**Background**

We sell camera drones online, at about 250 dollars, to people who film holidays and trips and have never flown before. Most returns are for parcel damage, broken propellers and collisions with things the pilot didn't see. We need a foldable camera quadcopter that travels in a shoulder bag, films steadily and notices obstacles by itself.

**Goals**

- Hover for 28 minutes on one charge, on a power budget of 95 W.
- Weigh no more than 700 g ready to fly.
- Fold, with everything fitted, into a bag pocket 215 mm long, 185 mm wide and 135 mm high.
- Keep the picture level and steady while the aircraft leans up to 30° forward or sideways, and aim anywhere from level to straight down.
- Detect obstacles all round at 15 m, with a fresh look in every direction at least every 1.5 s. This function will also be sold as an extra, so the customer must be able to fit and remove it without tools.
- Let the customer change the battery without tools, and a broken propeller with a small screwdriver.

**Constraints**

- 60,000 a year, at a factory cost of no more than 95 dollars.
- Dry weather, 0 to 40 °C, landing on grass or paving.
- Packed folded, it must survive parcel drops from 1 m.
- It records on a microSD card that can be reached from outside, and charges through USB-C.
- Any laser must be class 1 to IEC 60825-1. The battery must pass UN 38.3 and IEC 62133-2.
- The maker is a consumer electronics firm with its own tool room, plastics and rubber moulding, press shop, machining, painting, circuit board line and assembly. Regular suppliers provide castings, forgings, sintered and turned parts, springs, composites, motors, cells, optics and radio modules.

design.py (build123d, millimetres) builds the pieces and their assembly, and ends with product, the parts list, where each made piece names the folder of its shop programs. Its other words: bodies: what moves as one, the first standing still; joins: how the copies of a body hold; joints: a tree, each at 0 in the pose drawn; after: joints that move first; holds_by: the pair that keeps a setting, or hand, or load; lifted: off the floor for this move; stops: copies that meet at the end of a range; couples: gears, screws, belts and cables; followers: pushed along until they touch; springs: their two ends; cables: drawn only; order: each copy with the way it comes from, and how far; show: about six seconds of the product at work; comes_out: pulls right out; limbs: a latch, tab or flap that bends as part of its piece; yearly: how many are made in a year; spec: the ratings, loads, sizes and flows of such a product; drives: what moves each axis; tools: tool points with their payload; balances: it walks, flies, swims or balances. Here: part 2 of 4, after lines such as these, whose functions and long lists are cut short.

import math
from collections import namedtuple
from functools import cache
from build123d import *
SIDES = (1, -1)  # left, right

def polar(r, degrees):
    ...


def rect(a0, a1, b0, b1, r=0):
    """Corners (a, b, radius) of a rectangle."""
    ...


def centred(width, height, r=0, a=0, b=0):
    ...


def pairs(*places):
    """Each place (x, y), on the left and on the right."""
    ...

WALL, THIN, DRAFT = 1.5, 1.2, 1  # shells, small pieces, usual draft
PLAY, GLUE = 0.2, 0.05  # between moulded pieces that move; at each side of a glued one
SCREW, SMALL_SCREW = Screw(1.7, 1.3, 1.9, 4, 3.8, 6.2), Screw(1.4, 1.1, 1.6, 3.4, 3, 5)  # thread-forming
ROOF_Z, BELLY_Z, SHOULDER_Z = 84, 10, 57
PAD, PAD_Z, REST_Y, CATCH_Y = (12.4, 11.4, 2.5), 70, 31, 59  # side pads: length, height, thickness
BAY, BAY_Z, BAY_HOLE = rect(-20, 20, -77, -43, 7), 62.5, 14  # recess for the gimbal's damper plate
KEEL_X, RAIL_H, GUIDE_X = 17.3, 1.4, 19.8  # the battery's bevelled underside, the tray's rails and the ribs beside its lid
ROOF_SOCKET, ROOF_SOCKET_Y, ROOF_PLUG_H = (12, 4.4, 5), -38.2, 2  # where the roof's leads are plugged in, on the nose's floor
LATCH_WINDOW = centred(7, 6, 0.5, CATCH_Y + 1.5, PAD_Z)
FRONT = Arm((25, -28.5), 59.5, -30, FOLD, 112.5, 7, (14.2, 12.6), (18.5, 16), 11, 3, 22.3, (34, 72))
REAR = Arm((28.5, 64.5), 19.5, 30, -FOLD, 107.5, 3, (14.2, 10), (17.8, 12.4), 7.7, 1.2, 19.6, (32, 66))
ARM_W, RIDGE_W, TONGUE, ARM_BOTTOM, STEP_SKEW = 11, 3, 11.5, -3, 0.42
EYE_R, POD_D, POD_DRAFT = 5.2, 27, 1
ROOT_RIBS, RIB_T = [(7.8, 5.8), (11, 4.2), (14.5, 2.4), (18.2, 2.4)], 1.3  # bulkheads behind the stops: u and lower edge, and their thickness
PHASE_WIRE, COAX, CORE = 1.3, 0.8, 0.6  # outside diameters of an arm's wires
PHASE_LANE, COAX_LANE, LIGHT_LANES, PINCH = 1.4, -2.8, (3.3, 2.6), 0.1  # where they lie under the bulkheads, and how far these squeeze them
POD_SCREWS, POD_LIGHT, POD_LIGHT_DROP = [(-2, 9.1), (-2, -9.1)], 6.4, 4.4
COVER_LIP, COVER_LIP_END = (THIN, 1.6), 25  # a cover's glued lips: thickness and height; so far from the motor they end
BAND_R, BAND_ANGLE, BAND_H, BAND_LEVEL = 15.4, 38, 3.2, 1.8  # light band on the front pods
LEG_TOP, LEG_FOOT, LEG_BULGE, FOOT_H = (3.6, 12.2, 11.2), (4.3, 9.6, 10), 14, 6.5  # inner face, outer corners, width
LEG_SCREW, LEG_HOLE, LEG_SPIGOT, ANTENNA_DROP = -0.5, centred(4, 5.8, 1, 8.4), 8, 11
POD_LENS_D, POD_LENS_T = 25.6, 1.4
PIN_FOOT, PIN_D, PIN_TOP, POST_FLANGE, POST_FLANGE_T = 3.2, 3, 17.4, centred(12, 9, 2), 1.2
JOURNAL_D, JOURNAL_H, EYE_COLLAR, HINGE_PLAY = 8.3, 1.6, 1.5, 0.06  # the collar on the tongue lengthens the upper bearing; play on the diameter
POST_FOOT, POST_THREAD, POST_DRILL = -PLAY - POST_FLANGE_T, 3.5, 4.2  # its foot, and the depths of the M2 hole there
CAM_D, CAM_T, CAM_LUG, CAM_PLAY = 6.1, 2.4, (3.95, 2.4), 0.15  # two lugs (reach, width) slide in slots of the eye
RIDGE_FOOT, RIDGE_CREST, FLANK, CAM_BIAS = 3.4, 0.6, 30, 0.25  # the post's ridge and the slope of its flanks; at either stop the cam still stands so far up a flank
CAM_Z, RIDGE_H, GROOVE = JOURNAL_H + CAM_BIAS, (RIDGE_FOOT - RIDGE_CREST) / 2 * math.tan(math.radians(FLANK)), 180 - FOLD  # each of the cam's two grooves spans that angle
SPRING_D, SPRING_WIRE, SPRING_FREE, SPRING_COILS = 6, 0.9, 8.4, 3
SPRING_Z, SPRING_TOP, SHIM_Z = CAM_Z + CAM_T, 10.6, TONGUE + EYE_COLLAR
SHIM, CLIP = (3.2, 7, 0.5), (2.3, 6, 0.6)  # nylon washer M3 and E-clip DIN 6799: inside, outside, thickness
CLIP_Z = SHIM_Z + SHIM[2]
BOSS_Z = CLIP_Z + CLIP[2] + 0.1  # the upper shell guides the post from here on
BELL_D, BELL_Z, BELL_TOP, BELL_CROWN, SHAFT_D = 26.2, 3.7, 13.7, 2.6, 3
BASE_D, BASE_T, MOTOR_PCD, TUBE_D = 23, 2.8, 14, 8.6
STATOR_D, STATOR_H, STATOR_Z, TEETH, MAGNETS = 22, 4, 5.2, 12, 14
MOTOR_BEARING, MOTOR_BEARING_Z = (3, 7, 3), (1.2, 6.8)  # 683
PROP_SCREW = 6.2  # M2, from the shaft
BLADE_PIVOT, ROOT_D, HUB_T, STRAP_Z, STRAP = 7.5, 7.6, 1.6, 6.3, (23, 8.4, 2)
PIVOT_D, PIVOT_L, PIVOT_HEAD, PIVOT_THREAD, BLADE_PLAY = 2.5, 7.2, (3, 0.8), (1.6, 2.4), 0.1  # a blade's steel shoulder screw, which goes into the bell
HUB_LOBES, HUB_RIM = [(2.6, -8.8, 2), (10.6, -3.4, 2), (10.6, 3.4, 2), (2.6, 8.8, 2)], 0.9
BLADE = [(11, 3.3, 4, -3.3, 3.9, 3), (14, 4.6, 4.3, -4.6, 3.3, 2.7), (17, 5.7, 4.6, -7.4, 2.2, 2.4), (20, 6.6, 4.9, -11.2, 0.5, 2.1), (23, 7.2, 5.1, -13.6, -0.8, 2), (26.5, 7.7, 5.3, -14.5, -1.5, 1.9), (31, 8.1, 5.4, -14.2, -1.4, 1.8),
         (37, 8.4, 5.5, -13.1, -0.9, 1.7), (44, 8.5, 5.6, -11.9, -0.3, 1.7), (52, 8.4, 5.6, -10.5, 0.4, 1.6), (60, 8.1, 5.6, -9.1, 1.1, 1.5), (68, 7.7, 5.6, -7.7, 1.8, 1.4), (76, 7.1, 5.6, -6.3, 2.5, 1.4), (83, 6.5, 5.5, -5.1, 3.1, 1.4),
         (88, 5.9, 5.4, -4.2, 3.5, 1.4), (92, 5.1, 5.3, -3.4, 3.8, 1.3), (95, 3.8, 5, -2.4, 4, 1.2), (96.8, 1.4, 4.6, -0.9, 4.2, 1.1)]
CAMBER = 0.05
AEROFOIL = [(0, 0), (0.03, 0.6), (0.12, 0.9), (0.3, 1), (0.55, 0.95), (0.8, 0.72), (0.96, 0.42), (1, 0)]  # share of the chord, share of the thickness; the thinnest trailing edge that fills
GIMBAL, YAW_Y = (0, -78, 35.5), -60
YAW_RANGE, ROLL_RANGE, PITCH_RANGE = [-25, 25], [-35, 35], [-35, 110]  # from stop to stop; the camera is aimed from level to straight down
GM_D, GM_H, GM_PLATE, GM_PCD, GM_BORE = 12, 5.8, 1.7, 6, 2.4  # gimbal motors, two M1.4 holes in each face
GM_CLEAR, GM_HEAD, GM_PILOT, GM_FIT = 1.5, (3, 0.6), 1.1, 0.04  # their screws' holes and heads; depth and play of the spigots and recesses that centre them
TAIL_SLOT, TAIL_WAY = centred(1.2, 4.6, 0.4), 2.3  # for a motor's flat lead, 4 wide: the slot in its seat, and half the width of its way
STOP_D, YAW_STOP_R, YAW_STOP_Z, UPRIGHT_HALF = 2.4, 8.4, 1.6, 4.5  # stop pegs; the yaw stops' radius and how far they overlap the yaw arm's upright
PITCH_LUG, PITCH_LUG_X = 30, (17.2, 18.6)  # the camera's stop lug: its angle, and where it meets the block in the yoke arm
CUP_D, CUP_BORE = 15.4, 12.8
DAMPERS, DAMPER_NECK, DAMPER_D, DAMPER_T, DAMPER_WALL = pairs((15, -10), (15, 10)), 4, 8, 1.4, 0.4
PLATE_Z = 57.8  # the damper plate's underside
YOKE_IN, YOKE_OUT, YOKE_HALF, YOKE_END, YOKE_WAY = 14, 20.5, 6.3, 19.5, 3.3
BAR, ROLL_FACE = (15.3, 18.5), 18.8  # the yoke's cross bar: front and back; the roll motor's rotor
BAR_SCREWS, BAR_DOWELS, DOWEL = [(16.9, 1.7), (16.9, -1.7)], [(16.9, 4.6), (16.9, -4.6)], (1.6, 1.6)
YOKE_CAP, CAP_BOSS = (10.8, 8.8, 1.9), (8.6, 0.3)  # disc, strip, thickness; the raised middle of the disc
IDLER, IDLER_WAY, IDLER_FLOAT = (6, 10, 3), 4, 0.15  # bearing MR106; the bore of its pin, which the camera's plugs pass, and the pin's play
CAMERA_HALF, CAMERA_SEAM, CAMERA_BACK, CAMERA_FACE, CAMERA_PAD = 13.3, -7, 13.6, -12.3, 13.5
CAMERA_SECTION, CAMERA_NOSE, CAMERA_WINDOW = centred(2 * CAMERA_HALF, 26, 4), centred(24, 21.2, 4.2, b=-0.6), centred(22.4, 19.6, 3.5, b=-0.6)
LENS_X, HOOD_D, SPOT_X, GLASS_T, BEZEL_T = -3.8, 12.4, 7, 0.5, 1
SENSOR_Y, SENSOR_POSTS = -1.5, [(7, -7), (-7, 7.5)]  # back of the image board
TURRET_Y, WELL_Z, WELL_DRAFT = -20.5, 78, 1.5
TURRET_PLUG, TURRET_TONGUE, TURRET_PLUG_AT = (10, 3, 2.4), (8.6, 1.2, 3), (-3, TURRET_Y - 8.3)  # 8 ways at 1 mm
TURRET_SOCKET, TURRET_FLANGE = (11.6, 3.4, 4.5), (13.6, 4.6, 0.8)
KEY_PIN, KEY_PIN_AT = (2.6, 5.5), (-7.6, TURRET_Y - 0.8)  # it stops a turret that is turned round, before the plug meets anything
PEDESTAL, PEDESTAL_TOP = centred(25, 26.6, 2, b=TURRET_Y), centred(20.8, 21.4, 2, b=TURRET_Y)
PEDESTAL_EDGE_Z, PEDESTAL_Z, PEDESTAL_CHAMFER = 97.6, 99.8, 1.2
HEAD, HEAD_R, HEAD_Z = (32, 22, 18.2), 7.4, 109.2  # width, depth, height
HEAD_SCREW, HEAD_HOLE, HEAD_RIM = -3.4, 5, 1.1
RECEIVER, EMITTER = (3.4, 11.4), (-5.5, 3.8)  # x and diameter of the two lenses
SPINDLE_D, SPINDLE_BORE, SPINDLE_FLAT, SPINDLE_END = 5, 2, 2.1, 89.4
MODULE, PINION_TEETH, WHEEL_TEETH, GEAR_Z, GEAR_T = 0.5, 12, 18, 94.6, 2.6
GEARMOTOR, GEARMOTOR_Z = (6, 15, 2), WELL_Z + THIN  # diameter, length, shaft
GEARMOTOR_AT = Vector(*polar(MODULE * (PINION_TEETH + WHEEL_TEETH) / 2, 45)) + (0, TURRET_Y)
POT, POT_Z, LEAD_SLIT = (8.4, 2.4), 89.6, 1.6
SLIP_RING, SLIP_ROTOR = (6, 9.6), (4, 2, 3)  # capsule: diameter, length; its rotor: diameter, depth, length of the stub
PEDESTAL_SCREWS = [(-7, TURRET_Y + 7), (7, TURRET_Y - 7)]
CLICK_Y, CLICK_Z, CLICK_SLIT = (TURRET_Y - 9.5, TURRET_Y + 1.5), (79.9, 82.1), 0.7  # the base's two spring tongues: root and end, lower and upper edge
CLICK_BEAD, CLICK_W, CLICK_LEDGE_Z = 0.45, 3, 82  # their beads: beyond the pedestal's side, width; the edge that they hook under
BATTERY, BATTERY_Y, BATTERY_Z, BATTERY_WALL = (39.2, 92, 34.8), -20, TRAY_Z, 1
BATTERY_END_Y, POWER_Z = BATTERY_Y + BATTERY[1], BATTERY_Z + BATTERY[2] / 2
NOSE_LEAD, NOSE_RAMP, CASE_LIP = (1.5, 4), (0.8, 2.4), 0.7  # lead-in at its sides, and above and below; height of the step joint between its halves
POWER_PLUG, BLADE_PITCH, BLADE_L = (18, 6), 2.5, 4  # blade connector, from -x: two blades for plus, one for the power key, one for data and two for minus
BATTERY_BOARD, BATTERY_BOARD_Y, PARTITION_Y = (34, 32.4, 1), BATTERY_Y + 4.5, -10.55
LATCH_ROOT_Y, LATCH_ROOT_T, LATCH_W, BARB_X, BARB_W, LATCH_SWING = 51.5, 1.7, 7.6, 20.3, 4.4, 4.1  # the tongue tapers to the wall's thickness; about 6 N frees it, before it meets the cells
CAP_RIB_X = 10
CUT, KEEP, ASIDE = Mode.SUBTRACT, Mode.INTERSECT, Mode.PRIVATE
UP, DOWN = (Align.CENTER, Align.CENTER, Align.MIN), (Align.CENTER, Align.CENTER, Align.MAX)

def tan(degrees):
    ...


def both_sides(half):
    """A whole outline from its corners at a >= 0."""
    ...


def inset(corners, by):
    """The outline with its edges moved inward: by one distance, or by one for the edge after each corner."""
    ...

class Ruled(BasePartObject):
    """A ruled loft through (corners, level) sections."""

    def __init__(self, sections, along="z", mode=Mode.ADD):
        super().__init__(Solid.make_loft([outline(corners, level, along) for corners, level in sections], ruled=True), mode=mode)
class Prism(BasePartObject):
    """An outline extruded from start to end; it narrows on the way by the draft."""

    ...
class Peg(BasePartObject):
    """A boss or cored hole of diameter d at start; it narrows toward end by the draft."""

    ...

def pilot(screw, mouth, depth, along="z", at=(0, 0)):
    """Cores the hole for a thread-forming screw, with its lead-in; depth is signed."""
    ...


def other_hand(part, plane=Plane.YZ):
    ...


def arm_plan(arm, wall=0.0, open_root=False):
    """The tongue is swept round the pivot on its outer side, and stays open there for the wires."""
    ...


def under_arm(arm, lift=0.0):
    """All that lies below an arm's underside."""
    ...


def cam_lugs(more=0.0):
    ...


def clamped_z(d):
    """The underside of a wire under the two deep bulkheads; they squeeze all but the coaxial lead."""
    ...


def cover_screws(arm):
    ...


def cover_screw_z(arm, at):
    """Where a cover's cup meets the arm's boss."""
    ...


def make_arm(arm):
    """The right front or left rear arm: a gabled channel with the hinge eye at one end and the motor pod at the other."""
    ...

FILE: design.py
def cover_sinks(arm):
    return [Peg(SCREW.sink - 0.2, cover_screw_z(arm, at) - THIN, -10, 0, at=at, mode=ASIDE) for at in cover_screws(arm)]


@cache
def make_arm_cover(arm):
    """Glued along both edges and screwed, it closes the channel to a box that doesn't twist, and forms the foot of the pod."""
    hub, bottom = (arm.length, arm.offset), ARM_BOTTOM - arm.dish
    with BuildPart() as ribs:  # they carry a leg's load to the screws
        for v in (-6.4, -4, 4, 6.4):
            Prism(centred(POD_D, 1.1, 0, arm.length, arm.offset + v), ARM_BOTTOM + 1.7, bottom + 1, -0.6)
        with BuildPart(mode=KEEP):
            Peg(POD_D - THIN - 0.8, bottom, ARM_BOTTOM, 0, at=hub)
            Peg(POD_D - 2 * THIN - 0.6, ARM_BOTTOM, 0, 20, at=hub)
    with BuildPart() as cover:
        Prism(arm_plan(arm, THIN + GLUE), ARM_BOTTOM, THIN)
        with BuildPart(mode=KEEP):
            add(under_arm(arm, THIN))
            for side in SIDES:  # lips
                inner = ARM_W / 2 - THIN - GLUE - COVER_LIP[0]
                Prism(rect(arm.step + 8, arm.length - COVER_LIP_END, arm.offset + side * (inner - 0.1), arm.offset + side * ARM_W), ARM_BOTTOM, ARM_BOTTOM + THIN + COVER_LIP[1])
        add(under_arm(arm), mode=CUT)
        Peg(2 * EYE_R + 0.6, -1, 2, 0, mode=CUT)
        for lane, d in ((COAX_LANE, COAX), (sum(LIGHT_LANES) / 2, CORE)):  # pads lift the thin wires against the bulkheads
            Prism(rect(ROOT_RIBS[2][0] - 0.5, ROOT_RIBS[3][0] + 0.5, arm.offset + lane - 0.7, arm.offset + lane + 0.7), THIN / 2, clamped_z(d))
        Peg(POD_D - 0.1, ARM_BOTTOM, bottom, 3, at=hub)
        Peg(POD_D - 2 * THIN - 0.2, bottom + THIN, 0, 0, at=hub, mode=CUT)
        for at in cover_screws(arm):
            Peg(SCREW.cup - 0.8, cover_screw_z(arm, at), (bottom if at[0] > arm.length - POD_D / 2 else ARM_BOTTOM) + 0.5, 0, at=at)
            Peg(SCREW.clear, -10, 1, 0, at=at, mode=CUT)
        if arm is FRONT:
            add(ribs.part)
        add(cover_sinks(arm), mode=CUT)
        with Locations(hub):
            if arm is FRONT:
                add(Pos(0, 0, bottom) * leg_spigot())
                Prism(LEG_HOLE, bottom + THIN, bottom - LEG_SPIGOT, -0.6, mode=CUT)
                Peg(SCREW.boss, bottom + 5.4, bottom + 1, -DRAFT, at=(LEG_SCREW, 0))
            else:
                Peg(12, bottom, bottom + THIN, 0, at=(3, 0), mode=CUT)
        if arm is FRONT:
            pilot(SCREW, bottom, 4.4, at=(arm.length + LEG_SCREW, arm.offset))
    return cover.part


def make_right_front_arm():
    return make_arm(FRONT)


def make_left_front_arm():
    return other_hand(make_arm(FRONT), Plane.XZ)


def make_left_rear_arm():
    return make_arm(REAR)


def make_right_rear_arm():
    return other_hand(make_arm(REAR), Plane.XZ)


def make_right_front_cover():
    return make_arm_cover(FRONT)


def make_left_front_cover():
    return other_hand(make_arm_cover(FRONT), Plane.XZ)


def make_left_rear_cover():
    return make_arm_cover(REAR)


def make_right_rear_cover():
    return other_hand(make_arm_cover(REAR), Plane.XZ)


def leg_length():
    return FRONT.z + ARM_BOTTOM - FRONT.dish - FOOT_H


def leg_section(inner, outer, width, wall=0.0):
    """Flat on three sides; the outer face is round, like the pod above it."""
    return inset([(inner, -width / 2, 0.4), (outer, -width / 2, 0.4), (outer + width / 4.6, 0, LEG_BULGE * width / 14), (outer, width / 2, 0.4), (inner, width / 2, 0.4)], wall)


def leg_room(wall):
    return Ruled([(leg_section(*LEG_TOP, wall), 0), (leg_section(*LEG_FOOT, wall), -leg_length())], mode=ASIDE)


@cache
def leg_spigot():
    """It stands on the cover and fills the leg's mouth, so that the screw takes no bending."""
    with BuildPart(mode=ASIDE) as spigot:
        add(leg_room(THIN + GLUE))
        Prism(centred(POD_D * 2, POD_D), 0, -LEG_SPIGOT, 0, mode=KEEP)
    return spigot.part


@cache
def make_leg():
    with BuildPart() as leg:
        add(leg_room(0))
        Prism(rect(LEG_SCREW - 2.6, LEG_TOP[0] + 0.6, -2.8, 2.8, 0.6), 0, -THIN, 0)  # screw lug
        Peg(SCREW.clear, 0, -THIN, 0, at=(LEG_SCREW, 0), mode=CUT)
        add(leg_room(THIN), mode=CUT)
    return leg.part


@cache
def make_foot():
    with BuildPart() as foot:
        Prism(leg_section(*LEG_FOOT, 0.35), 0, -FOOT_H)
        Prism(leg_section(*LEG_FOOT, THIN + GLUE), 0, 3, 0)  # stud, glued into the leg
    return foot.part


@cache
def make_light_band():
    skin = POD_D / 2 - (BAND_LEVEL - ARM_BOTTOM - 2) * tan(POD_DRAFT)
    with BuildPart() as band:
        for r, half, high in ((BAND_R - 1, BAND_ANGLE + 5, BAND_H + 1.8), (BAND_R, BAND_ANGLE, BAND_H)):
            with BuildPart() as step:
                Peg(2 * r, -high, high, 0)
                Prism(centred(2 * polar(r, half)[1], high + 0.2), polar(skin, half)[0] - 2, r + 1, 1.5, "x", mode=KEEP)
        Peg(2 * skin, -BAND_H, BAND_H, 0, mode=CUT)
        with BuildPart():  # light pipe through the pod's wall
            Prism(centred(12.8, 1.7, 0.5), skin + 0.5, 9, DRAFT, "x")
            Peg(2 * skin + 0.4, -2, 2, 0, mode=KEEP)
            Peg(2 * (skin - THIN), -2, 2, 0, mode=CUT)
    return band.part


@cache
def make_pod_lens():
    with BuildPart() as lens:
        Peg(POD_LENS_D, 0, -POD_LENS_T, 8)
        Peg(11.9, 0, THIN, 0, at=(3, 0))  # spigot
        with Locations(*POD_SCREWS):
            Peg(SCREW.sink, 0, -POD_LENS_T, 0, mode=CUT)
    return lens.part


@cache
def hinge_post_blank():
    with BuildPart(mode=ASIDE) as post:
        Prism(both_sides([(RIDGE_FOOT / 2, JOURNAL_H), (RIDGE_CREST / 2, JOURNAL_H + RIDGE_H)]), -CAM_D, CAM_D, 0, "x")
        Peg(CAM_D, JOURNAL_H, CAM_Z + 2, 2, mode=KEEP)
        Peg(JOURNAL_D, -PLAY, JOURNAL_H, 0)
        Prism(POST_FLANGE, POST_FOOT, -PLAY, 2)
        Peg(PIN_FOOT, 0, SPRING_TOP, 0.55)
        Peg(PIN_D, SPRING_TOP - 1, BOSS_Z, 0)
        Peg(PIN_D, BOSS_Z, PIN_TOP, 0.55)
        chamfer(post.edges().sort_by(Axis.Z)[-1], 0.4)
        with BuildSketch(Plane.XY.offset(CLIP_Z - 0.05)):  # groove for the clip, which takes the spring's thrust
            Circle(PIN_D)
            Circle(CLIP[0] / 2, mode=CUT)
        extrude(amount=CLIP[2] + 0.05, mode=CUT)
    return post.part

@cache
def make_hinge_post():
    with BuildPart() as post:
        add(hinge_post_blank())
        Peg(2, POST_FOOT, POST_FOOT + POST_THREAD, 0, mode=CUT)
        Peg(1.6, POST_FOOT, POST_FOOT + POST_DRILL, 0, mode=CUT)
    return post.part


@cache
def make_hinge_clip():
    with BuildPart() as clip:
        Cylinder(CLIP[1] / 2, CLIP[2], align=UP)
        Hole(CLIP[0] / 2)
        Prism(both_sides([(1, 0), (1, -1), (2.2, -3)]), 0, CLIP[2], 0, mode=CUT)
    return clip.part


@cache
def make_detent_cam():
    """Its lands ride over the post's ridge; at each end of the fold a flank presses the arm against its stop."""
    with BuildPart() as cam:
        Peg(CAM_D, CAM_Z, SPRING_Z, 0)
        Prism(cam_lugs(), CAM_Z, SPRING_Z, 0)
        Peg(PIN_FOOT + 0.15, CAM_Z, SPRING_Z, 0, mode=CUT)
        with PolarLocations(0, 2):
            Prism([(0, 0), polar(CAM_D, -GROOVE / 2), polar(CAM_D, GROOVE / 2)], JOURNAL_H + RIDGE_FOOT / 2 * tan(FLANK), JOURNAL_H, FLANK - 90, mode=CUT)
    return cam.part


@cache
def make_detent_spring():
    with BuildPart() as spring:
        Cylinder(SPRING_D / 2, SPRING_TOP - SPRING_Z, align=UP)
        Hole(SPRING_D / 2 - SPRING_WIRE)
    return spring.part


@cache
def make_shim():
    with BuildPart() as shim:
        Cylinder(SHIM[1] / 2, SHIM[2], align=UP)
        Hole(SHIM[0] / 2)
    return shim.part


@cache
def make_motor_base():
    with BuildPart() as base:
        Cylinder(BASE_D / 2, BASE_T, align=UP)
        Cylinder(TUBE_D / 2, MOTOR_BEARING_Z[1] + MOTOR_BEARING[2], align=UP)
        Hole(2.8)
        Peg(MOTOR_BEARING[1], 0, MOTOR_BEARING_Z[0] + MOTOR_BEARING[2], 0, mode=CUT)
        Peg(MOTOR_BEARING[1], MOTOR_BEARING_Z[1], BELL_TOP, 0, mode=CUT)
        with PolarLocations(MOTOR_PCD / 2, 4, 45):
            Hole(1)
        with PolarLocations(10, 4):
            Prism(centred(6, 6, 1), 0, BASE_T, 0, mode=CUT)
    return base.part


@cache
def make_motor_stator():
    with BuildPart() as stator:
        with BuildSketch(Plane.XY.offset(STATOR_Z)):
            Circle(STATOR_D / 2)
            Circle(STATOR_D / 2 - 0.8, mode=CUT)
            with PolarLocations(STATOR_D / 2, TEETH, 180 / TEETH):
                Rectangle(3, 1.3, mode=CUT)
            Circle(6)
            with PolarLocations(8, TEETH):
                Rectangle(4.8, 1.6)
        extrude(amount=STATOR_H)
        with PolarLocations(0, TEETH):  # coils
            Prism(centred(2.9, STATOR_H + 2.4, 1.1, b=STATOR_Z + STATOR_H / 2), 6.3, 9.8, 0, "x")
        Hole(TUBE_D / 2)
    return stator.part


@cache
def make_motor_bell():
    r, under = BELL_D / 2, BELL_TOP - BELL_CROWN
    with BuildPart() as bell:
        with BuildSketch(Plane.XZ):
            Polygon((0, 0.3), (2.1, 0.3), (2.1, MOTOR_BEARING_Z[0]), (SHAFT_D / 2, MOTOR_BEARING_Z[0]), (SHAFT_D / 2, MOTOR_BEARING_Z[1] + MOTOR_BEARING[2]), (2.1, MOTOR_BEARING_Z[1] + MOTOR_BEARING[2]), (2.6, under), (r - 0.8, under), (r - 0.8, BELL_Z), (r, BELL_Z),
                    (r, BELL_TOP - 1.2), (r - 1.2, BELL_TOP), (SHAFT_D / 2, BELL_TOP), (SHAFT_D / 2, BELL_TOP + STRAP_Z + STRAP[2]), (0, BELL_TOP + STRAP_Z + STRAP[2]), align=None)
        revolve(axis=Axis.Z)
        with BuildSketch(Plane.XY.offset(under)):  # kidney windows
            for k in range(4):
                SlotArc(Edge.make_circle(9, start_angle=90 * k + 23, end_angle=90 * k + 67), 3.6)
        extrude(amount=BELL_CROWN, mode=CUT)
        with Locations((0, PROP_SCREW), (0, -PROP_SCREW)):
            Peg(2, under, BELL_TOP, 0, mode=CUT)
        with Locations(*pairs((BLADE_PIVOT, 0))):
            Peg(PIVOT_THREAD[0], under, BELL_TOP, 0, mode=CUT)
    return bell.part


@cache
def make_motor_magnets():
    with BuildPart() as magnets:
        with BuildSketch(Plane.XY.offset(STATOR_Z - 0.5)):
            Circle(BELL_D / 2 - 0.8)
            Circle(STATOR_D / 2 + 0.3, mode=CUT)
            with PolarLocations(STATOR_D / 2 + 0.3, MAGNETS):
                Rectangle(1.4, 1, mode=CUT)
        extrude(amount=STATOR_H + 1)
    return magnets.part


@cache
def make_bearing(bore, outside, width):
    with BuildPart() as bearing:
        Cylinder(outside / 2, width, align=UP)
        Hole(bore / 2)
        for z in (0, width - 0.2):  # shields
            with BuildSketch(Plane.XY.offset(z)):
                Circle(outside / 2 - 0.6)
                Circle(bore / 2 + 0.65, mode=CUT)
            extrude(amount=0.2, mode=CUT)
    return bearing.part


@cache
def make_hub():
    with BuildPart() as hub:
        Prism(both_sides(HUB_LOBES), 0, HUB_T, 5)
        Prism(inset(both_sides(HUB_LOBES), HUB_RIM), HUB_T - 0.5, HUB_T, -5, mode=CUT)
        Prism(centred(STRAP[0] - 1, STRAP[1], 3.9), 0, HUB_T, 3)
        Peg(5.8, 0, STRAP_Z)
        Prism(centred(1.2, STRAP[1] - 0.6), 0, STRAP_Z)
        Peg(SHAFT_D + 0.16, 0, STRAP_Z, 0.6, mode=CUT)
        with Locations((0, PROP_SCREW), (0, -PROP_SCREW)):
            Peg(2.2, 0, HUB_T, 0, mode=CUT)
        with Locations(*pairs((BLADE_PIVOT, 0))):
            Peg(PIVOT_D + 0.02, 0, HUB_T, 0, mode=CUT)
    return hub.part


@cache
def make_strap():
    length, width, thick = STRAP
    with BuildPart() as strap:
        with BuildSketch():
            RectangleRounded(length, width, 3.7)
        extrude(amount=thick)
        fillet(strap.edges().group_by(Axis.Z)[-1], 0.5)
        Hole(SHAFT_D / 2 + 0.05)
        with Locations(*[(x, y, thick) for x, y in pairs((BLADE_PIVOT, 0))]):  # it ties the two screws' heads together against the blades' pull
            CounterBoreHole(PIVOT_D / 2 + 0.01, PIVOT_HEAD[0] / 2 + GLUE, STRAP_Z + thick - PIVOT_L)
    return strap.part


def camber_point(row, s):
    """On the section's mean line, s of the way from the leading edge."""
    r, y0, z0, y1, z1, _ = row
    return Vector(r - BLADE_PIVOT, y0 + (y1 - y0) * s, z0 + (z1 - z0) * s + (r > 12) * CAMBER * (y0 - y1) * 4 * s * (1 - s))


def airfoil(row):
    return Wire([Edge.make_spline([camber_point(row, s) + (0, 0, face * row[5] * t / 2) for s, t in AEROFOIL], parameters=[0, 0.07, 0.18, 0.35, 0.57, 0.79, 0.94, 1]) for face in SIDES])


@cache
def make_anticlockwise_blade():
    low, high = HUB_T + BLADE_PLAY / 2, STRAP_Z - BLADE_PLAY / 2
    middle, half = (low + high) / 2, (high - low) / 2
    with BuildPart() as blade:
        add(Solid.make_loft([airfoil(row) for row in BLADE]))
        with BuildPart():  # root eye, with a cuff that runs out on the blade
            Prism([(-5, low), (5, low), (10, middle - 0.3), (10, middle + 0.6), (5.5, high), (-5, high)], -5, 5, 0, "y")
            with BuildPart(mode=KEEP):
                for face in SIDES:
                    Prism([(-ROOT_D / 2, -ROOT_D / 2, ROOT_D / 2 - 0.2), (3, -ROOT_D / 2), (9.5, -2.2, 1.5), (9.5, 2.6, 1.5), (3, ROOT_D / 2), (-ROOT_D / 2, ROOT_D / 2, ROOT_D / 2 - 0.2)], middle, middle + face * half, 2)
        Peg(PIVOT_D + BLADE_PLAY, low, high, 0, mode=CUT)
    return blade.part


@cache
def make_clockwise_blade():
    return other_hand(make_anticlockwise_blade(), Plane.XZ)


def yaw_arm_y():
    """The yaw axis, from the pitch axis."""
    return YAW_Y - GIMBAL[1]


def yaw_face_z():
    """The yaw motor's rotor, above the roll axis."""
    return PLATE_Z - GM_H - GIMBAL[2]


def motor_screw_places():
    return pairs((GM_PCD / 2, 0))


def rotor_spigot(face, way, along, at=(0, 0)):
    """Centres a motor's rotor by its bore."""
    Peg(GM_BORE - GM_FIT, face - way * 0.1, face + way * (GM_PILOT - 0.3), 0, along, at)
    Peg(GM_BORE - GM_FIT, face + way * (GM_PILOT - 0.3), face + way * GM_PILOT, 40, along, at)


def stator_cup(seat, mouth, along):
    """The bore round a motor; a step at its floor centres the stator."""
    step = seat + math.copysign(GM_PILOT, mouth - seat)
    Peg(GM_D + GM_FIT, seat, step, 0, along, mode=CUT)
    Peg(GM_D + GM_FIT, step - math.copysign(0.3, mouth - seat), step, -40, along, mode=CUT)
    Peg(CUP_BORE, step, mouth, -0.7, along, mode=CUT)


def sector(r, start, end):
    """Corners of a fan from the origin that covers the arc between two angles."""
    return [(0, 0), *(polar(1.5 * r, start + (end - start) * k / 4) for k in range(5))]


@cache
def make_gimbal_stator():
    with BuildPart() as stator:
        Cylinder(GM_D / 2, GM_PLATE, align=UP)
        Cylinder(2.2, GM_H - GM_PLATE, align=UP)
        with PolarLocations(0, 9):
            Prism(centred(1.5, 1.8, 0.5, b=GM_H / 2), 2, 4.7, 0, "x")
        Hole(GM_BORE / 2 + 0.4)
        with Locations(*motor_screw_places()):
            Peg(1.4, 0, GM_PLATE + 0.25, 0, mode=CUT)
    return stator.part


@cache
def make_gimbal_rotor():
    with BuildPart() as rotor:
        Peg(GM_D, GM_PLATE + PLAY, GM_H, 0)
        Peg(GM_D - 2.2, 0, GM_H - GM_PLATE, 0, mode=CUT)
        Peg(GM_BORE + 0.76, 0.2, GM_H, 0)
        Hole(GM_BORE / 2)
        with Locations(*motor_screw_places()):
            Peg(1.4, GM_H - GM_PLATE, GM_H, 0, mode=CUT)
    return rotor.part


@cache
def make_damper():
    """A hollow ball between two grooved necks; the gimbal sways on four of them at 28 to 35 Hz, far under the rotors' 90."""
    gap = BAY_Z - PLATE_Z - DAMPER_T
    neck, rim, bore, seat, middle = DAMPER_NECK / 2, DAMPER_D / 2, 1.3, 2.7, DAMPER_T + gap / 2
    with BuildPart() as damper:
        with BuildSketch(Plane.XZ):
            with BuildLine():
                for way in SIDES:
                    at = lambda r, z: (r, middle + way * (gap / 2 + z))
                    Polyline(at(seat, 0), at(neck, 0), at(neck, DAMPER_T), at(3, DAMPER_T), at(2.5, DAMPER_T + 1.1), at(bore, DAMPER_T + 1.1), at(bore, -DAMPER_WALL), at(seat - 0.1, -DAMPER_WALL))
                for r, bulge, z in ((seat, rim, gap / 2), (seat - 0.1, rim - DAMPER_WALL, gap / 2 - DAMPER_WALL)):
                    ThreePointArc((r, middle - z), (bulge, middle), (r, middle + z))
            make_face()
        revolve(axis=Axis.Z)
    return damper.part


@cache
def make_damper_plate():
    stop_angle = YAW_RANGE[1] + math.degrees(math.asin((UPRIGHT_HALF + STOP_D / 2) / YAW_STOP_R))
    with BuildPart() as plate:
        with BuildSketch():
            Circle(CUP_D / 2 + 2.5)
            for x, y in DAMPERS[:2]:
                SlotCenterPoint((0, 0), (x, y), DAMPER_D)
            with Locations(*DAMPERS):
                Circle(DAMPER_NECK / 2, mode=CUT)
            with Locations(*motor_screw_places()):
                Circle(GM_CLEAR / 2, mode=CUT)
        extrude(amount=DAMPER_T)
        Prism(TAIL_SLOT, 0, DAMPER_T, 0, mode=CUT)
        Peg(CUP_D, 0, -3)  # skirt round the yaw motor
        with Locations(*pairs(polar(YAW_STOP_R, 90 - stop_angle))):  # the yaw arm's upright stops on these
            Peg(STOP_D, -GM_H - YAW_STOP_Z, 0, -DRAFT)
        stator_cup(0, -3, "z")
    return plate.part


@cache
def make_yaw_arm():
    """Hangs from the yaw motor and carries the roll motor behind the yoke."""
    seat, top, rim = ROLL_FACE + GM_H, yaw_face_z(), yaw_arm_y() + 3
    stop_z = (YOKE_HALF - 0.2 + STOP_D / 2) / math.cos(math.radians(ROLL_RANGE[1]))
    with BuildPart() as arm:
        Peg(GM_D + 1, top, top - 1.4, 0, at=(0, yaw_arm_y()))
        rotor_spigot(top, 1, "z", (0, yaw_arm_y()))
        Prism(rect(-UPRIGHT_HALF, UPRIGHT_HALF, 5, top - 0.1, 0.8), rim, seat + THIN, along="y")
        Peg(CUP_D, rim, seat + THIN, along="y")
        Peg(STOP_D, BAR[0] + 1.2, rim + 0.5, -0.6, "y", (0, stop_z))  # the yoke's bar stops on this, either way
        stator_cup(seat, rim - 1, "y")
        Prism(rect(-3.2, 3.2, CUP_D / 2 + 0.3, top - 1.6, 0.5), seat + THIN, rim + THIN, along="y", mode=CUT)
        Prism(TAIL_SLOT, seat, seat + THIN, 0, "y", mode=CUT)
        for x, _ in motor_screw_places():
            Peg(GM_CLEAR, seat, seat + THIN, 0, "y", (x, 0), mode=CUT)
            Peg(GM_CLEAR, top - 1.4, top, 0, at=(x, yaw_arm_y()), mode=CUT)
    return arm.part


def yoke_side(side):
    """One arm of the yoke with its round housing and, under the cap, a channel that the leads are laid into; it is open at the rear."""
    inner, outer = side * YOKE_IN, side * YOKE_OUT
    edge = outer - side * 1.2
    Peg(CUP_D, inner, edge, 0.7, "x")
    Peg(CUP_D - 0.13, edge, outer, 40, "x")
    arm = rect(0, YOKE_END, -YOKE_HALF, YOKE_HALF, 0.5)
    Ruled([(arm, inner), (inset(arm, 0.07), edge), (inset(arm, [1.1, 0.1, 1.1, 0.1]), outer)], "x")
    Prism(rect(CUP_D / 2 + 0.2, YOKE_END - 1, -YOKE_WAY, YOKE_WAY, 0.5), inner + side * 1.4, outer + side, -0.7, "x", mode=CUT)
    Prism(rect(YOKE_END - 2, YOKE_END + 1, -TAIL_WAY, TAIL_WAY), outer - side * 3.2, outer + side, -0.7, "x", mode=CUT)


@cache
def make_yoke():
    with BuildPart() as yoke:
        Prism(rect(*BAR, -YOKE_HALF + 0.1, YOKE_HALF - 0.1, 0.5), YOKE_IN + 1, -YOKE_IN, 0.55, "x")
        yoke_side(1)
        # seats of the pitch and roll motors, and dowels for the yoke arm
        stator_cup(CAMERA_PAD + GM_H, YOKE_IN - 1, "x")
        Prism([(y, z, r) for z, y, r in TAIL_SLOT], CAMERA_PAD + GM_H, YOKE_OUT, 0, "x", mode=CUT)
        Peg(GM_D - 1, BAR[1] - 1, ROLL_FACE, 0, "y")
        rotor_spigot(ROLL_FACE, 1, "y")
        for at in BAR_DOWELS:
            Peg(DOWEL[0], -YOKE_IN, -YOKE_IN - DOWEL[1] + 0.3, 0, "x", at)
            Peg(DOWEL[0], -YOKE_IN - DOWEL[1] + 0.3, -YOKE_IN - DOWEL[1], 40, "x", at)
        for at in BAR_SCREWS:
            pilot(SMALL_SCREW, -YOKE_IN, 4.4, "x", at)
        for a, _ in motor_screw_places():
            Peg(GM_CLEAR, CAMERA_PAD + GM_H, YOKE_OUT, 0, "x", (0, a), mode=CUT)
            Peg(GM_CLEAR, BAR[0], ROLL_FACE, 0, "y", (a, 0), mode=CUT)
            Peg(GM_HEAD[0] + PLAY, ROLL_FACE - 1.4, BAR[0] - 1, 0, "y", (a, 0), mode=CUT)
    return yoke.part


@cache
def make_yoke_arm():
    floor, pin, tip = -CAMERA_PAD - GM_H, IDLER[0] - IDLER_FLOAT, idler_x() + IDLER[2] - 0.3
    with BuildPart() as block:  # the camera's lug stops on its two ends
        Peg(CUP_BORE + 1, floor - 0.5, -PITCH_LUG_X[0], 0, "x")
        Peg(IDLER[1] - 0.4, floor - 0.5, -PITCH_LUG_X[0], 0, "x", mode=CUT)
        Prism(sector(CUP_BORE, PITCH_RANGE[0] - PITCH_LUG / 2, PITCH_RANGE[1] + PITCH_LUG / 2), floor - 1, 0, 0, "x", mode=CUT)
    with BuildPart() as arm:
        yoke_side(-1)
        Peg(CUP_BORE, floor, 1 - YOKE_IN, -0.7, "x", mode=CUT)
        add(block.part)
        # shoulder and hollow pin for the idler bearing; the pin's play leaves the pitch motor free of side load
        Peg(IDLER[0] + 1, floor - 0.5, idler_x(), 0, "x")
        Peg(pin, idler_x(), tip - 0.3, 0, "x")
        Peg(pin, tip - 0.3, tip, 30, "x")
        Peg(IDLER_WAY + 0.15, -YOKE_OUT, tip, 0.6, "x", mode=CUT)
        for at in BAR_SCREWS:
            Peg(SMALL_SCREW.clear, -YOKE_IN + 1, -YOKE_IN - 2, 0, "x", at, mode=CUT)
        for at in BAR_DOWELS:
            Peg(DOWEL[0] + 2 * GLUE, -YOKE_IN, -YOKE_IN - DOWEL[1] - PLAY, 0, "x", at, mode=CUT)
    return arm.part


def idler_x():
    """The idler bearing's outer face."""
    return -CAMERA_HALF - 3.6


@cache
def make_yoke_cap():
    """Lies on z = 0, with its strip along y."""
    (disc, strip, thick), way = YOKE_CAP, TAIL_WAY - PLAY
    with BuildPart() as cap:
        Ruled([(rect(-strip / 2, strip / 2, 0, YOKE_END - 0.1), 0), (rect(-strip / 2 + 0.7, strip / 2 - 0.7, 0, YOKE_END - 0.3), thick)])
        Peg(disc + 0.6, 0, thick, 14)
        Peg(CAP_BOSS[0], thick, thick + CAP_BOSS[1], 30)
        for side in SIDES:  # two lips locate it in the channel
            Prism(rect(side * way, side * (YOKE_WAY + 0.03), CUP_D / 2 + 0.7, YOKE_END - 1.5), 0, -1.2, 2)
        Peg(GM_PCD + GM_HEAD[0] + PLAY, 0, 0.85, 5, mode=CUT)  # room for the screw heads and the leads
        Prism(rect(-way, way, 0, YOKE_END - 3), 0, 0.85, 0, mode=CUT)
    return cap.part


def camera_body(wall=0.0):
    with BuildPart() as body:
        Prism(inset(CAMERA_SECTION, wall), CAMERA_SEAM, CAMERA_BACK + 1, along="y")
        Prism(inset([(CAMERA_SEAM - 5, -13.3), (CAMERA_BACK, -13, 12), (CAMERA_BACK, 13, 12), (CAMERA_SEAM - 5, 13.3)], wall), -20, 20, 0, "x", mode=KEEP)
    return body.part


@cache
def make_camera_case():
    with BuildPart() as posts:
        for at in SENSOR_POSTS:
            Peg(SMALL_SCREW.boss, SENSOR_Y, CAMERA_BACK, -0.6, "y", at)
        add(camera_body(THIN / 2), mode=KEEP)
    with BuildPart() as grooves:  # on the back's shoulder
        for x in (4, 6, 8):
            Prism(centred(1, 8, 0, x, 12), 3, CAMERA_BACK, -DRAFT, "y")
        add(camera_body(0.2), mode=CUT)
    with BuildPart() as case:
        add(camera_body())
        Peg(GM_D - 1, CAMERA_HALF - 1, CAMERA_PAD, 0, "x")
        rotor_spigot(CAMERA_PAD, 1, "x")
        Peg(IDLER[1] + 2.3, 1 - CAMERA_HALF, idler_x(), 0.6, "x")
        with BuildPart():  # stop lug
            Peg(IDLER[1] + 2.2, idler_x(), -PITCH_LUG_X[1], 0, "x")
            Prism(sector(CUP_BORE, -PITCH_LUG / 2, PITCH_LUG / 2), idler_x(), -YOKE_OUT, 0, "x", mode=KEEP)
        add(camera_body(THIN), mode=CUT)
        add(posts.part)
        Peg(IDLER[1] + GM_FIT, idler_x() + IDLER[2], -YOKE_OUT, 0, "x", mode=CUT)
        Peg(IDLER[1] - 0.8, idler_x(), -10, 0, "x", mode=CUT)
        for z, _ in motor_screw_places():
            Peg(GM_CLEAR, 10, CAMERA_PAD, 0, "x", (0, z), mode=CUT)
        for at in SENSOR_POSTS:
            pilot(SMALL_SCREW, SENSOR_Y, 4, "y", at)
        add(grooves.part, mode=CUT)
    return case.part


def camera_front_body(wall=0.0):
    return Ruled([(inset(CAMERA_SECTION, wall), CAMERA_SEAM), (inset(centred(2 * CAMERA_HALF - 0.2, 23.6, 4.4, b=-0.3), wall), CAMERA_FACE + 2.4 + wall / 2), (inset(CAMERA_NOSE, wall), CAMERA_FACE + wall * 2)], "y", mode=ASIDE)


def window_y():
    """The floor of the recess for the glass."""
    return CAMERA_FACE + GLASS_T + 0.6


def lens_hood(wall):
    """The cone that carries the steps of the lens hood."""
    return Peg(HOOD_D + 2 * wall, window_y() + 0.3, window_y() + 2.25 + wall * 0.8, 50, "y", (LENS_X, 0), mode=ASIDE)


@cache
def make_camera_front():
    with BuildPart() as lugs:  # they locate it in the case
        for rib in (centred(40, 2.4, b=7), centred(40, 2.4, b=-7), centred(2.4, 40, a=4)):
            Prism(rib, CAMERA_FACE + 2, CAMERA_SEAM + 1.4, along="y")
        Prism(inset(CAMERA_SECTION, THIN + 1.2), CAMERA_SEAM + 2, CAMERA_FACE, along="y", mode=CUT)
        with BuildPart(mode=KEEP):
            add(camera_front_body(THIN / 2))
            Prism(inset(CAMERA_SECTION, THIN + GLUE), CAMERA_SEAM, CAMERA_SEAM + 1.4, 5, "y")
    with BuildPart() as front:
        add(camera_front_body())
        add(camera_front_body(THIN), mode=CUT)
        add(lugs.part)
        add(lens_hood(1.1))
        Prism(CAMERA_WINDOW, CAMERA_FACE, window_y(), 0, "y", mode=CUT)
        for k in range(5):  # stepped lens hood
            Peg(HOOD_D - 1.3 * k, CAMERA_FACE, window_y() + 0.45 * (k + 1), 0, "y", (LENS_X, 0), mode=CUT)
        Peg(6, CAMERA_FACE, CAMERA_SEAM, 0, "y", (LENS_X, 0), mode=CUT)
        Peg(6, window_y(), window_y() + 0.8, 55, "y", (SPOT_X, 0), mode=CUT)
        Peg(3.6, window_y(), CAMERA_SEAM, 0, "y", (SPOT_X, 0), mode=CUT)
    return front.part


@cache
def make_camera_glass():
    with BuildPart() as glass:
        Prism(inset(CAMERA_WINDOW, 0.05), window_y(), window_y() - GLASS_T, 0, "y")
    return glass.part


@cache
def make_camera_bezel():
    back = window_y() - GLASS_T
    with BuildPart() as bezel:
        Prism(inset(CAMERA_WINDOW, 0.05), back, back - BEZEL_T, 0, "y")
        Prism(inset(CAMERA_WINDOW, 1.1), back, back - BEZEL_T, 0, "y", mode=CUT)
        Prism([(0.4, -9.8), (1.5, -9.8), (5.3, 8.6), (4.2, 8.6)], back, back - BEZEL_T, 0, "y")  # slanted bar between lens and lamp
    return bezel.part


@cache
def make_camera_module():
    """Image board with its M8 lens, inertial sensor and spotlight."""
    with BuildPart() as module:
        Prism(centred(19.6, 19.6, 1.5), SENSOR_Y, SENSOR_Y - 1, 0, "y")
        Prism(centred(9, 9, 0.5, LENS_X), SENSOR_Y - 1, SENSOR_Y - 3.5, 0, "y")
        Peg(8, SENSOR_Y, window_y() + 3.3, 0, "y", (LENS_X, 0))
        Peg(5.8, SENSOR_Y, window_y() + 2.3, 0, "y", (LENS_X, 0))
        Peg(5.8, window_y() + 2.3, window_y() + 1.7, 60, "y", (LENS_X, 0))
        Peg(3.4, SENSOR_Y, window_y() + 0.8, 0, "y", (SPOT_X, 0))
        Prism(centred(4, 6, 0, -4), SENSOR_Y, SENSOR_Y + 2.5, 0, "y")
        for at in SENSOR_POSTS:
            Peg(SMALL_SCREW.clear, SENSOR_Y + 1, SENSOR_Y - 2, 0, "y", at, mode=CUT)
    return module.part


def pedestal_body(wall=0.0):
    return Ruled([(inset(PEDESTAL, wall), ROOF_Z), (inset(PEDESTAL_TOP, wall), PEDESTAL_EDGE_Z - wall / 4), (inset(PEDESTAL_TOP, wall + PEDESTAL_CHAMFER * (1 - wall / 2)), PEDESTAL_Z - wall)], mode=ASIDE)


@cache
def make_pedestal():
    with BuildPart() as pedestal:
        add(pedestal_body())
        add(pedestal_body(THIN), mode=CUT)
        for at in PEDESTAL_SCREWS:
            Peg(SMALL_SCREW.boss, ROOF_Z, PEDESTAL_Z - 1, -0.6, at=at)
            pilot(SMALL_SCREW, ROOF_Z, 4.6, at=at)
        with Locations((0, TURRET_Y)):  # plain bush for the spindle
            Peg(SPINDLE_D + 2.4, PEDESTAL_Z - 1, GEAR_Z + GEAR_T + PLAY)
            Peg(SPINDLE_D + 0.2, GEAR_Z, PEDESTAL_Z, 0, mode=CUT)
        Peg(2.6, PEDESTAL_Z - 1, GEAR_Z + GEAR_T + 0.3, at=tuple(GEARMOTOR_AT)[:2])  # keeps the pinion on its shaft
    return pedestal.part


def pedestal_screw_wells():
    return [Peg(SMALL_SCREW.sink, ROOF_Z - THIN, WELL_Z - 1, -DRAFT, at=at, mode=ASIDE) for at in PEDESTAL_SCREWS]


def click_slit(side):
    (root, end), (low, high), slit, half = CLICK_Y, CLICK_Z, CLICK_SLIT, PEDESTAL[1][0]
    return Prism([(root, low - slit), (end + slit, low - slit), (end + slit, high + slit), (root, high + slit), (root, high), (end, high), (end, low), (root, low)], side * (half - 1.7), side * (half + 1), 0, "x", mode=ASIDE)


def turret_plug_pocket():
    return Prism(inset(centred(*TURRET_PLUG[:2], 0, *TURRET_PLUG_AT), -GLUE), WELL_Z, WELL_Z + TURRET_PLUG[2], 0, mode=ASIDE)

@cache
def make_pedestal_base():
    """Clicks into the well in the roof and pulls out with about 5 N; it holds the plug, the gear motor, the slip ring and the potentiometer."""
    motor, half, low = tuple(GEARMOTOR_AT)[:2], PEDESTAL[1][0], CLICK_Z[0]
    with BuildPart() as lugs:  # they centre the pedestal, and with it the gears
        for rib in (centred(40, 1, b=TURRET_Y + 9.5), *(centred(1, 40, 0, x, TURRET_Y) for x in (3, -3))):
            Prism(rib, ROOF_Z + 1.2, WELL_Z + 1, -0.6)
        with BuildPart(mode=KEEP):
            Prism(inset(PEDESTAL, THIN / 2), ROOF_Z, WELL_Z, 0)
            add(pedestal_body(THIN + GLUE))
        Prism(inset(PEDESTAL, 2.6), ROOF_Z + 2, WELL_Z, mode=CUT)
    with BuildPart() as base:
        Prism(inset(PEDESTAL, GLUE), ROOF_Z, WELL_Z, WELL_DRAFT)
        Prism(inset(PEDESTAL, THIN), ROOF_Z, GEARMOTOR_Z, WELL_DRAFT, mode=CUT)
        add(lugs.part)
        for side in SIDES:
            bead = [(-0.5, low), (-0.2, low), (CLICK_BEAD, low + 0.9), (CLICK_BEAD, CLICK_LEDGE_Z - 0.55), (-0.2, CLICK_LEDGE_Z + 0.1), (-0.5, CLICK_LEDGE_Z + 0.1)]
            Prism([(side * (half + x), z) for x, z in bead], CLICK_Y[1] - CLICK_W, CLICK_Y[1], 0, "y")
            add(click_slit(side), mode=CUT)
        Peg(GEARMOTOR[0] + 2.2, POT_Z - 1, WELL_Z + 1, -0.6, at=motor)
        Peg(POT[0], POT_Z, WELL_Z + 1, -0.6, at=(0, TURRET_Y))
        Prism(inset(centred(*TURRET_PLUG[:2], 0, *TURRET_PLUG_AT), -1.05), WELL_Z + TURRET_PLUG[2] + 1, WELL_Z + 1, -DRAFT)
        for at in PEDESTAL_SCREWS:
            Peg(SMALL_SCREW.cup + 0.2, ROOF_Z, WELL_Z + 1, -DRAFT, at=at)
            Peg(SMALL_SCREW.clear, WELL_Z, ROOF_Z, 0, at=at, mode=CUT)
        add(pedestal_screw_wells(), mode=CUT)
        Peg(GEARMOTOR[0] + GLUE, GEARMOTOR_Z, POT_Z, -0.55, at=motor, mode=CUT)
        Peg(SLIP_RING[0] + GLUE, GEARMOTOR_Z, POT_Z, -0.55, at=(0, TURRET_Y), mode=CUT)
        for x, y in (motor, (0, TURRET_Y)):  # slits for the leads; the second also clocks the potentiometer by its lug
            Prism(centred(LEAD_SLIT, 5, 0, x, y - 2.5), GEARMOTOR_Z, POT_Z, -0.55, mode=CUT)
        add(turret_plug_pocket(), mode=CUT)
        Prism(centred(TURRET_PLUG[0] - 2, TURRET_PLUG[1], 0, *TURRET_PLUG_AT), WELL_Z, ROOF_Z, 0, mode=CUT)  # the ledges at its ends take the push of plugging in
        Peg(KEY_PIN[0] + 0.4, WELL_Z, GEARMOTOR_Z, 0, at=KEY_PIN_AT, mode=CUT)
    return base.part


def head_section(wall=0.0):
    return centred(HEAD[0] - 2 * wall, HEAD[2] - 2 * wall, HEAD_R - wall)


def head_half(side, wall=0.0):
    """The head's upper or lower half as a solid, or the room that far inside it; its ends lean in from the seam."""
    width, depth, height = HEAD
    with BuildPart() as half:
        Prism([(-width / 2 - 0.15 + wall, 0), (width / 2 + 0.15 - wall, 0), (width / 2 - 0.15 - wall, side * (height / 2 - wall), HEAD_R - wall), (-width / 2 + 0.15 + wall, side * (height / 2 - wall), HEAD_R - wall)], -depth, depth, 0, "y")
        Prism(rect(-width, width, -depth / 2 - 5 * bool(wall), depth / 2 - wall), 0, side * height, mode=KEEP)
    return half.part


def window_face_y():
    return -HEAD[1] / 2 + 0.3


@cache
def make_head_top():
    top = HEAD[2] / 2
    with BuildPart() as head:
        add(head_half(1))
        add(head_half(1, HEAD_RIM), mode=CUT)
        Peg(HEAD_HOLE + 2, top - 0.5, top - 4.4, at=(0, HEAD_SCREW))
        Peg(HEAD_HOLE, top, top - 3.2, at=(0, HEAD_SCREW), mode=CUT)
        Peg(SMALL_SCREW.clear, top, 0, 0, at=(0, HEAD_SCREW), mode=CUT)
    return head.part


def spindle_section(more=0.0):
    """A circle with a flat, which keys the wheel and the potentiometer."""
    with BuildSketch() as section:
        Circle(SPINDLE_D / 2 - 0.1 + more)
        with Locations((-SPINDLE_FLAT - more, 0)):
            Rectangle(2, 6, align=(Align.MAX, Align.CENTER), mode=CUT)
    return section.sketch


@cache
def make_head_bottom():
    floor, shoulder = -HEAD[2] / 2, GEAR_Z + GEAR_T - HEAD_Z
    with BuildPart() as head:
        add(head_half(-1))
        add(head_half(-1, HEAD_RIM), mode=CUT)
        # thrust collar, hollow spindle, screw post and stops for the ranging module
        Peg(SPINDLE_D + 4, floor + 0.5, PEDESTAL_Z - HEAD_Z, 0)
        Peg(SPINDLE_D + 0.05, floor, shoulder, 0.6)
        extrude(spindle_section().moved(Location((0, 0, shoulder))), amount=-GEAR_T)
        extrude(spindle_section(-0.03).moved(Location((0, 0, shoulder - GEAR_T))), amount=SPINDLE_END - GEAR_Z, taper=0.6)
        Peg(SMALL_SCREW.boss, HEAD[2] / 2 - 4.4, floor + 0.5, -0.6, at=(0, HEAD_SCREW))
        for x in (9, -9):
            Prism(centred(1, 4, 0, x, ranger_y() + 2.05), -1, floor + 0.5, -0.6)
        Peg(SPINDLE_BORE, SPINDLE_END - HEAD_Z, floor + 2, -0.55, mode=CUT)
        pilot(SMALL_SCREW, HEAD[2] / 2 - 4.4, -4.6, at=(0, HEAD_SCREW))
    return head.part


def ranger_y():
    """The back of the ranging board."""
    return HEAD_SCREW - HEAD_HOLE / 2 - 1.1


@cache
def make_head_rim():
    with BuildPart() as rim:
        Prism(head_section(HEAD_RIM + GLUE), window_face_y() - 0.4, window_face_y() + 1.2, 0, "y")
        Prism(head_section(2 * HEAD_RIM + GLUE), window_face_y() - 0.4, window_face_y() + 1.2, 0, "y", mode=CUT)
    return rim.part


@cache
def make_head_window():
    with BuildPart() as window:
        Prism(head_section(2 * HEAD_RIM + 2 * GLUE), window_face_y(), window_face_y() + 1.2, 0, "y")
        for x, d in (RECEIVER, EMITTER):
            Peg(d, window_face_y(), window_face_y() + 1.2, 0, "y", (x, 0), mode=CUT)
    return window.part


@cache
def make_ranger():
    """Laser ranging board with its two lenses."""
    face = window_face_y() + 0.1
    with BuildPart() as ranger:
        Prism(head_section(HEAD_RIM + 0.15), ranger_y(), ranger_y() - 1, 0, "y")
        for x, d in (RECEIVER, EMITTER):
            Peg(d - 0.1, ranger_y(), face, 0, "y", (x, 0))
            Peg(d * 0.8, face, face + 0.6, 55, "y", (x, 0), mode=CUT)
            Peg(d * 0.42, face + 0.6, face + 0.2, 50, "y", (x, 0))
    return ranger.part


def gear_outline(teeth):
    """Involute teeth, 20 degrees, with 0.1 of backlash in the pair."""
    pitch = MODULE * teeth / 2
    base, root, tip = polar(pitch, 20)[0], pitch - 1.25 * MODULE, pitch + 0.85 * MODULE

    def half_angle(r):
        involute = lambda at: math.degrees(math.sqrt((at / base) ** 2 - 1) - math.acos(base / at))
        return 90 / teeth - math.degrees(0.025 / pitch) + involute(pitch) - involute(max(r, base))

    with BuildSketch() as gear:
        with BuildLine():
            for k in range(teeth):
                middle = 360 * k / teeth
                at = lambda r, flank, turn=0: polar(r, middle + turn + flank * half_angle(r))
                for flank in SIDES:
                    Line(at(root, flank), at(base, flank))
                    ThreePointArc(at(base, flank), at((base + tip) / 2, flank), at(tip, flank))
                Line(at(tip, -1), at(tip, 1))
                Line(at(root, 1), at(root, -1, 360 / teeth))
        make_face()
    return gear.sketch


@cache
def make_turret_wheel():
    with BuildPart() as wheel:
        extrude(gear_outline(WHEEL_TEETH).rotate(Axis.Z, 45), amount=GEAR_T, dir=(0, 0, 1))
        extrude(spindle_section(-0.045), amount=GEAR_T, mode=CUT)
    return wheel.part


@cache
def make_spindle_collar():
    """Glued on under the wheel, it keeps the head on when the turret is pulled out by it."""
    with BuildPart() as collar:
        Cylinder(SPINDLE_D / 2 + THIN, 1.6, align=DOWN)
        extrude(spindle_section(0.02), amount=-1.6, mode=CUT)
    return collar.part


def gearmotor_shaft(more=0.0):
    with BuildSketch() as section:
        Circle(GEARMOTOR[2] / 2 + more)
        with Locations((0.7 + more, 0)):
            Rectangle(1, 3, align=(Align.MIN, Align.CENTER), mode=CUT)
    return section.sketch


@cache
def make_turret_pinion():
    with BuildPart() as pinion:
        extrude(gear_outline(PINION_TEETH).rotate(Axis.Z, 45 + 180 / PINION_TEETH), amount=GEAR_T, dir=(0, 0, 1))
        extrude(gearmotor_shaft(-0.02), amount=GEAR_T, mode=CUT)
    return pinion.part


@cache
def make_gearmotor():
    with BuildPart() as motor:
        Cylinder(GEARMOTOR[0] / 2, GEARMOTOR[1], align=UP)
        Peg(GEARMOTOR[2] + 0.05, GEARMOTOR[1], GEARMOTOR[1] - 3, 0, mode=CUT)
    return motor.part


@cache
def make_gearmotor_shaft():
    with BuildPart() as shaft:
        Peg(GEARMOTOR[2], GEARMOTOR[1] - 3, GEAR_Z - GEARMOTOR_Z, 0)
        extrude(gearmotor_shaft().moved(Location((0, 0, GEAR_Z - GEARMOTOR_Z))), amount=GEAR_T)
    return shaft.part


@cache
def make_potentiometer():
    with BuildPart() as pot:
        Cylinder(POT[0] / 2, POT[1], align=UP)
        Hole(SPINDLE_D / 2 + 0.1)
        Prism(centred(LEAD_SLIT + 0.1, 0.8, b=0.5 - POT[0] / 2), 0, -1.2, 0)  # locating lug, with the terminals
        Peg(SPINDLE_D + 1.5, 0.6, POT[1], 0, mode=CUT)
    return pot.part


@cache
def make_wiper():
    with BuildPart() as wiper:
        Peg(SPINDLE_D + 1.4, 0.6, POT[1], 0)
        extrude(spindle_section(-0.03), amount=POT[1], mode=CUT)
    return wiper.part


@cache
def make_slip_ring():
    with BuildPart() as case:
        Cylinder(SLIP_RING[0] / 2, SLIP_RING[1], align=UP)
        Peg(SLIP_ROTOR[0] + 0.06, SLIP_RING[1], SLIP_RING[1] - SLIP_ROTOR[1], 0, mode=CUT)
    return case.part


@cache
def make_slip_ring_rotor():
    """Its stub is glued into the spindle's bore, and its four wires run on up that bore."""
    d, depth, stub = SLIP_ROTOR
    with BuildPart() as rotor:
        Peg(d, SLIP_RING[1] - depth, SLIP_RING[1] + 0.3, 0)
        Peg(SPINDLE_BORE - 0.04, SLIP_RING[1], SLIP_RING[1] + stub, 0)
    return rotor.part


@cache
def make_turret_plug():
    with BuildPart() as plug:
        Box(*TURRET_PLUG, align=UP)
        Box(*TURRET_TONGUE, align=DOWN)
    return plug.part


@cache
def make_turret_socket():
    with BuildPart() as socket:
        Box(*TURRET_SOCKET, align=DOWN)
        Box(*TURRET_FLANGE, align=DOWN)
        Box(*(size + 0.15 for size in TURRET_TONGUE), align=DOWN, mode=CUT)
    return socket.part


def roof_tongue(more=0.0):
    """The part of the roof plug that enters its socket; one corner is cut off as a key."""
    half, deep = ROOF_SOCKET[0] / 2 - 0.7, ROOF_SOCKET[1] / 2 - 0.7
    return Prism(inset([(-half, -deep), (half, -deep), (half, deep - 1), (half - 1, deep), (-half, deep)], -more), ROOF_SOCKET[2], ROOF_SOCKET[2] - 3 - abs(more), 0, mode=ASIDE)


@cache
def make_roof_socket():
    with BuildPart() as socket:
        Box(*ROOF_SOCKET, align=UP)
        add(roof_tongue(-0.01), mode=CUT)  # it grips the plug
    return socket.part


@cache
def make_roof_plug():
    with BuildPart() as plug:
        Prism(centred(*ROOF_SOCKET[:2]), ROOF_SOCKET[2], ROOF_SOCKET[2] + ROOF_PLUG_H, 0)
        add(roof_tongue())
    return plug.part


def battery_plan(wall=0.0):
    half, (lead, run) = BATTERY[0] / 2, NOSE_LEAD
    return inset(both_sides([(half - lead, BATTERY_Y, 1.5), (half, BATTERY_Y + run, 3), (half, BATTERY_END_Y, 1.5)]), wall)


def battery_half(side, wall=0.0):
    height, plan, (drop, run) = BATTERY[2], battery_plan(wall), NOSE_RAMP
    ramp = [(BATTERY_Y - run, -height), (BATTERY_Y - run, height / 2 - 2 * drop), (BATTERY_Y + 2 * run, height / 2 + drop), (BATTERY_END_Y + 5, height / 2 + drop + 1), (BATTERY_END_Y + 5, -height)]
    with BuildPart(mode=ASIDE) as half:
        Ruled([(plan, POWER_Z), (inset(plan, 0.2), POWER_Z + side * (height / 2 - wall - 0.5)), (inset(plan, 0.5), POWER_Z + side * (height / 2 - wall))])
        Prism([(y, POWER_Z + side * (z - wall)) for y, z in ramp], -30, 30, 0, "x", mode=KEEP)
        if side < 0:  # bevels for the tray's rails
            Prism(inset(both_sides([(KEEL_X - 2, BATTERY_Z - 2), (KEEL_X + height, BATTERY_Z + height)]), wall), BATTERY_Y, BATTERY_END_Y, 0, "y", mode=KEEP)
    return half.part


def power_notch():
    return inset(centred(*POWER_PLUG, b=POWER_Z), -GLUE)


def battery_shell(side):
    floor = POWER_Z + side * (BATTERY[2] / 2 - 0.6)
    add(battery_half(side))
    add(battery_half(side, BATTERY_WALL), mode=CUT)
    for x, y in pairs(*((17.3, BATTERY_BOARD_Y + BATTERY_BOARD[2] / 2 + way * (BATTERY_BOARD[2] / 2 + 0.6)) for way in SIDES)):  # the protection board stands between these ribs
        Prism(centred(4.2, 1, 0, x, y), POWER_Z + side * 11, floor, -0.6)
    Prism(centred(BATTERY[0], 0.9, b=PARTITION_Y), POWER_Z + side * 0.6, floor, -0.55)  # keeps the cells off the board; their straps pass at the seam
    add(battery_half(side), mode=KEEP)
    for x in (CAP_RIB_X - 1.1, 1.1 - CAP_RIB_X):  # fins that locate the cap and lap its ribs
        Prism(centred(1.1, 4, 0, x, BATTERY_END_Y + 1.4), POWER_Z, floor - side * 1.2, 0.55)


@cache
def make_battery_base():
    with BuildPart() as lip:  # of the step joint
        Prism(battery_plan(BATTERY_WALL / 2 + 0.02), POWER_Z, POWER_Z + CASE_LIP, 0)
        Prism(battery_plan(BATTERY_WALL), POWER_Z, POWER_Z + CASE_LIP, 0, mode=CUT)
    with BuildPart() as base:
        battery_shell(-1)
        add(lip.part)
        Prism(power_notch(), BATTERY_Y - 1, BATTERY_Y + 2, 0, "y", mode=CUT)
    return base.part


def latch_end_y():
    return max(y for y, *_ in LATCH_WINDOW) - PLAY


def latch_slit(side):
    end, half = latch_end_y(), LATCH_W / 2
    slit = [(LATCH_ROOT_Y, -half - 1), (end + 1, -half - 1), (end + 1, half + 1), (LATCH_ROOT_Y, half + 1), (LATCH_ROOT_Y, half), (end, half), (end, -half), (LATCH_ROOT_Y, -half)]
    return Prism([(y, PAD_Z + z) for y, z in slit], side * 17.5, side * 21, 0, "x", mode=ASIDE)
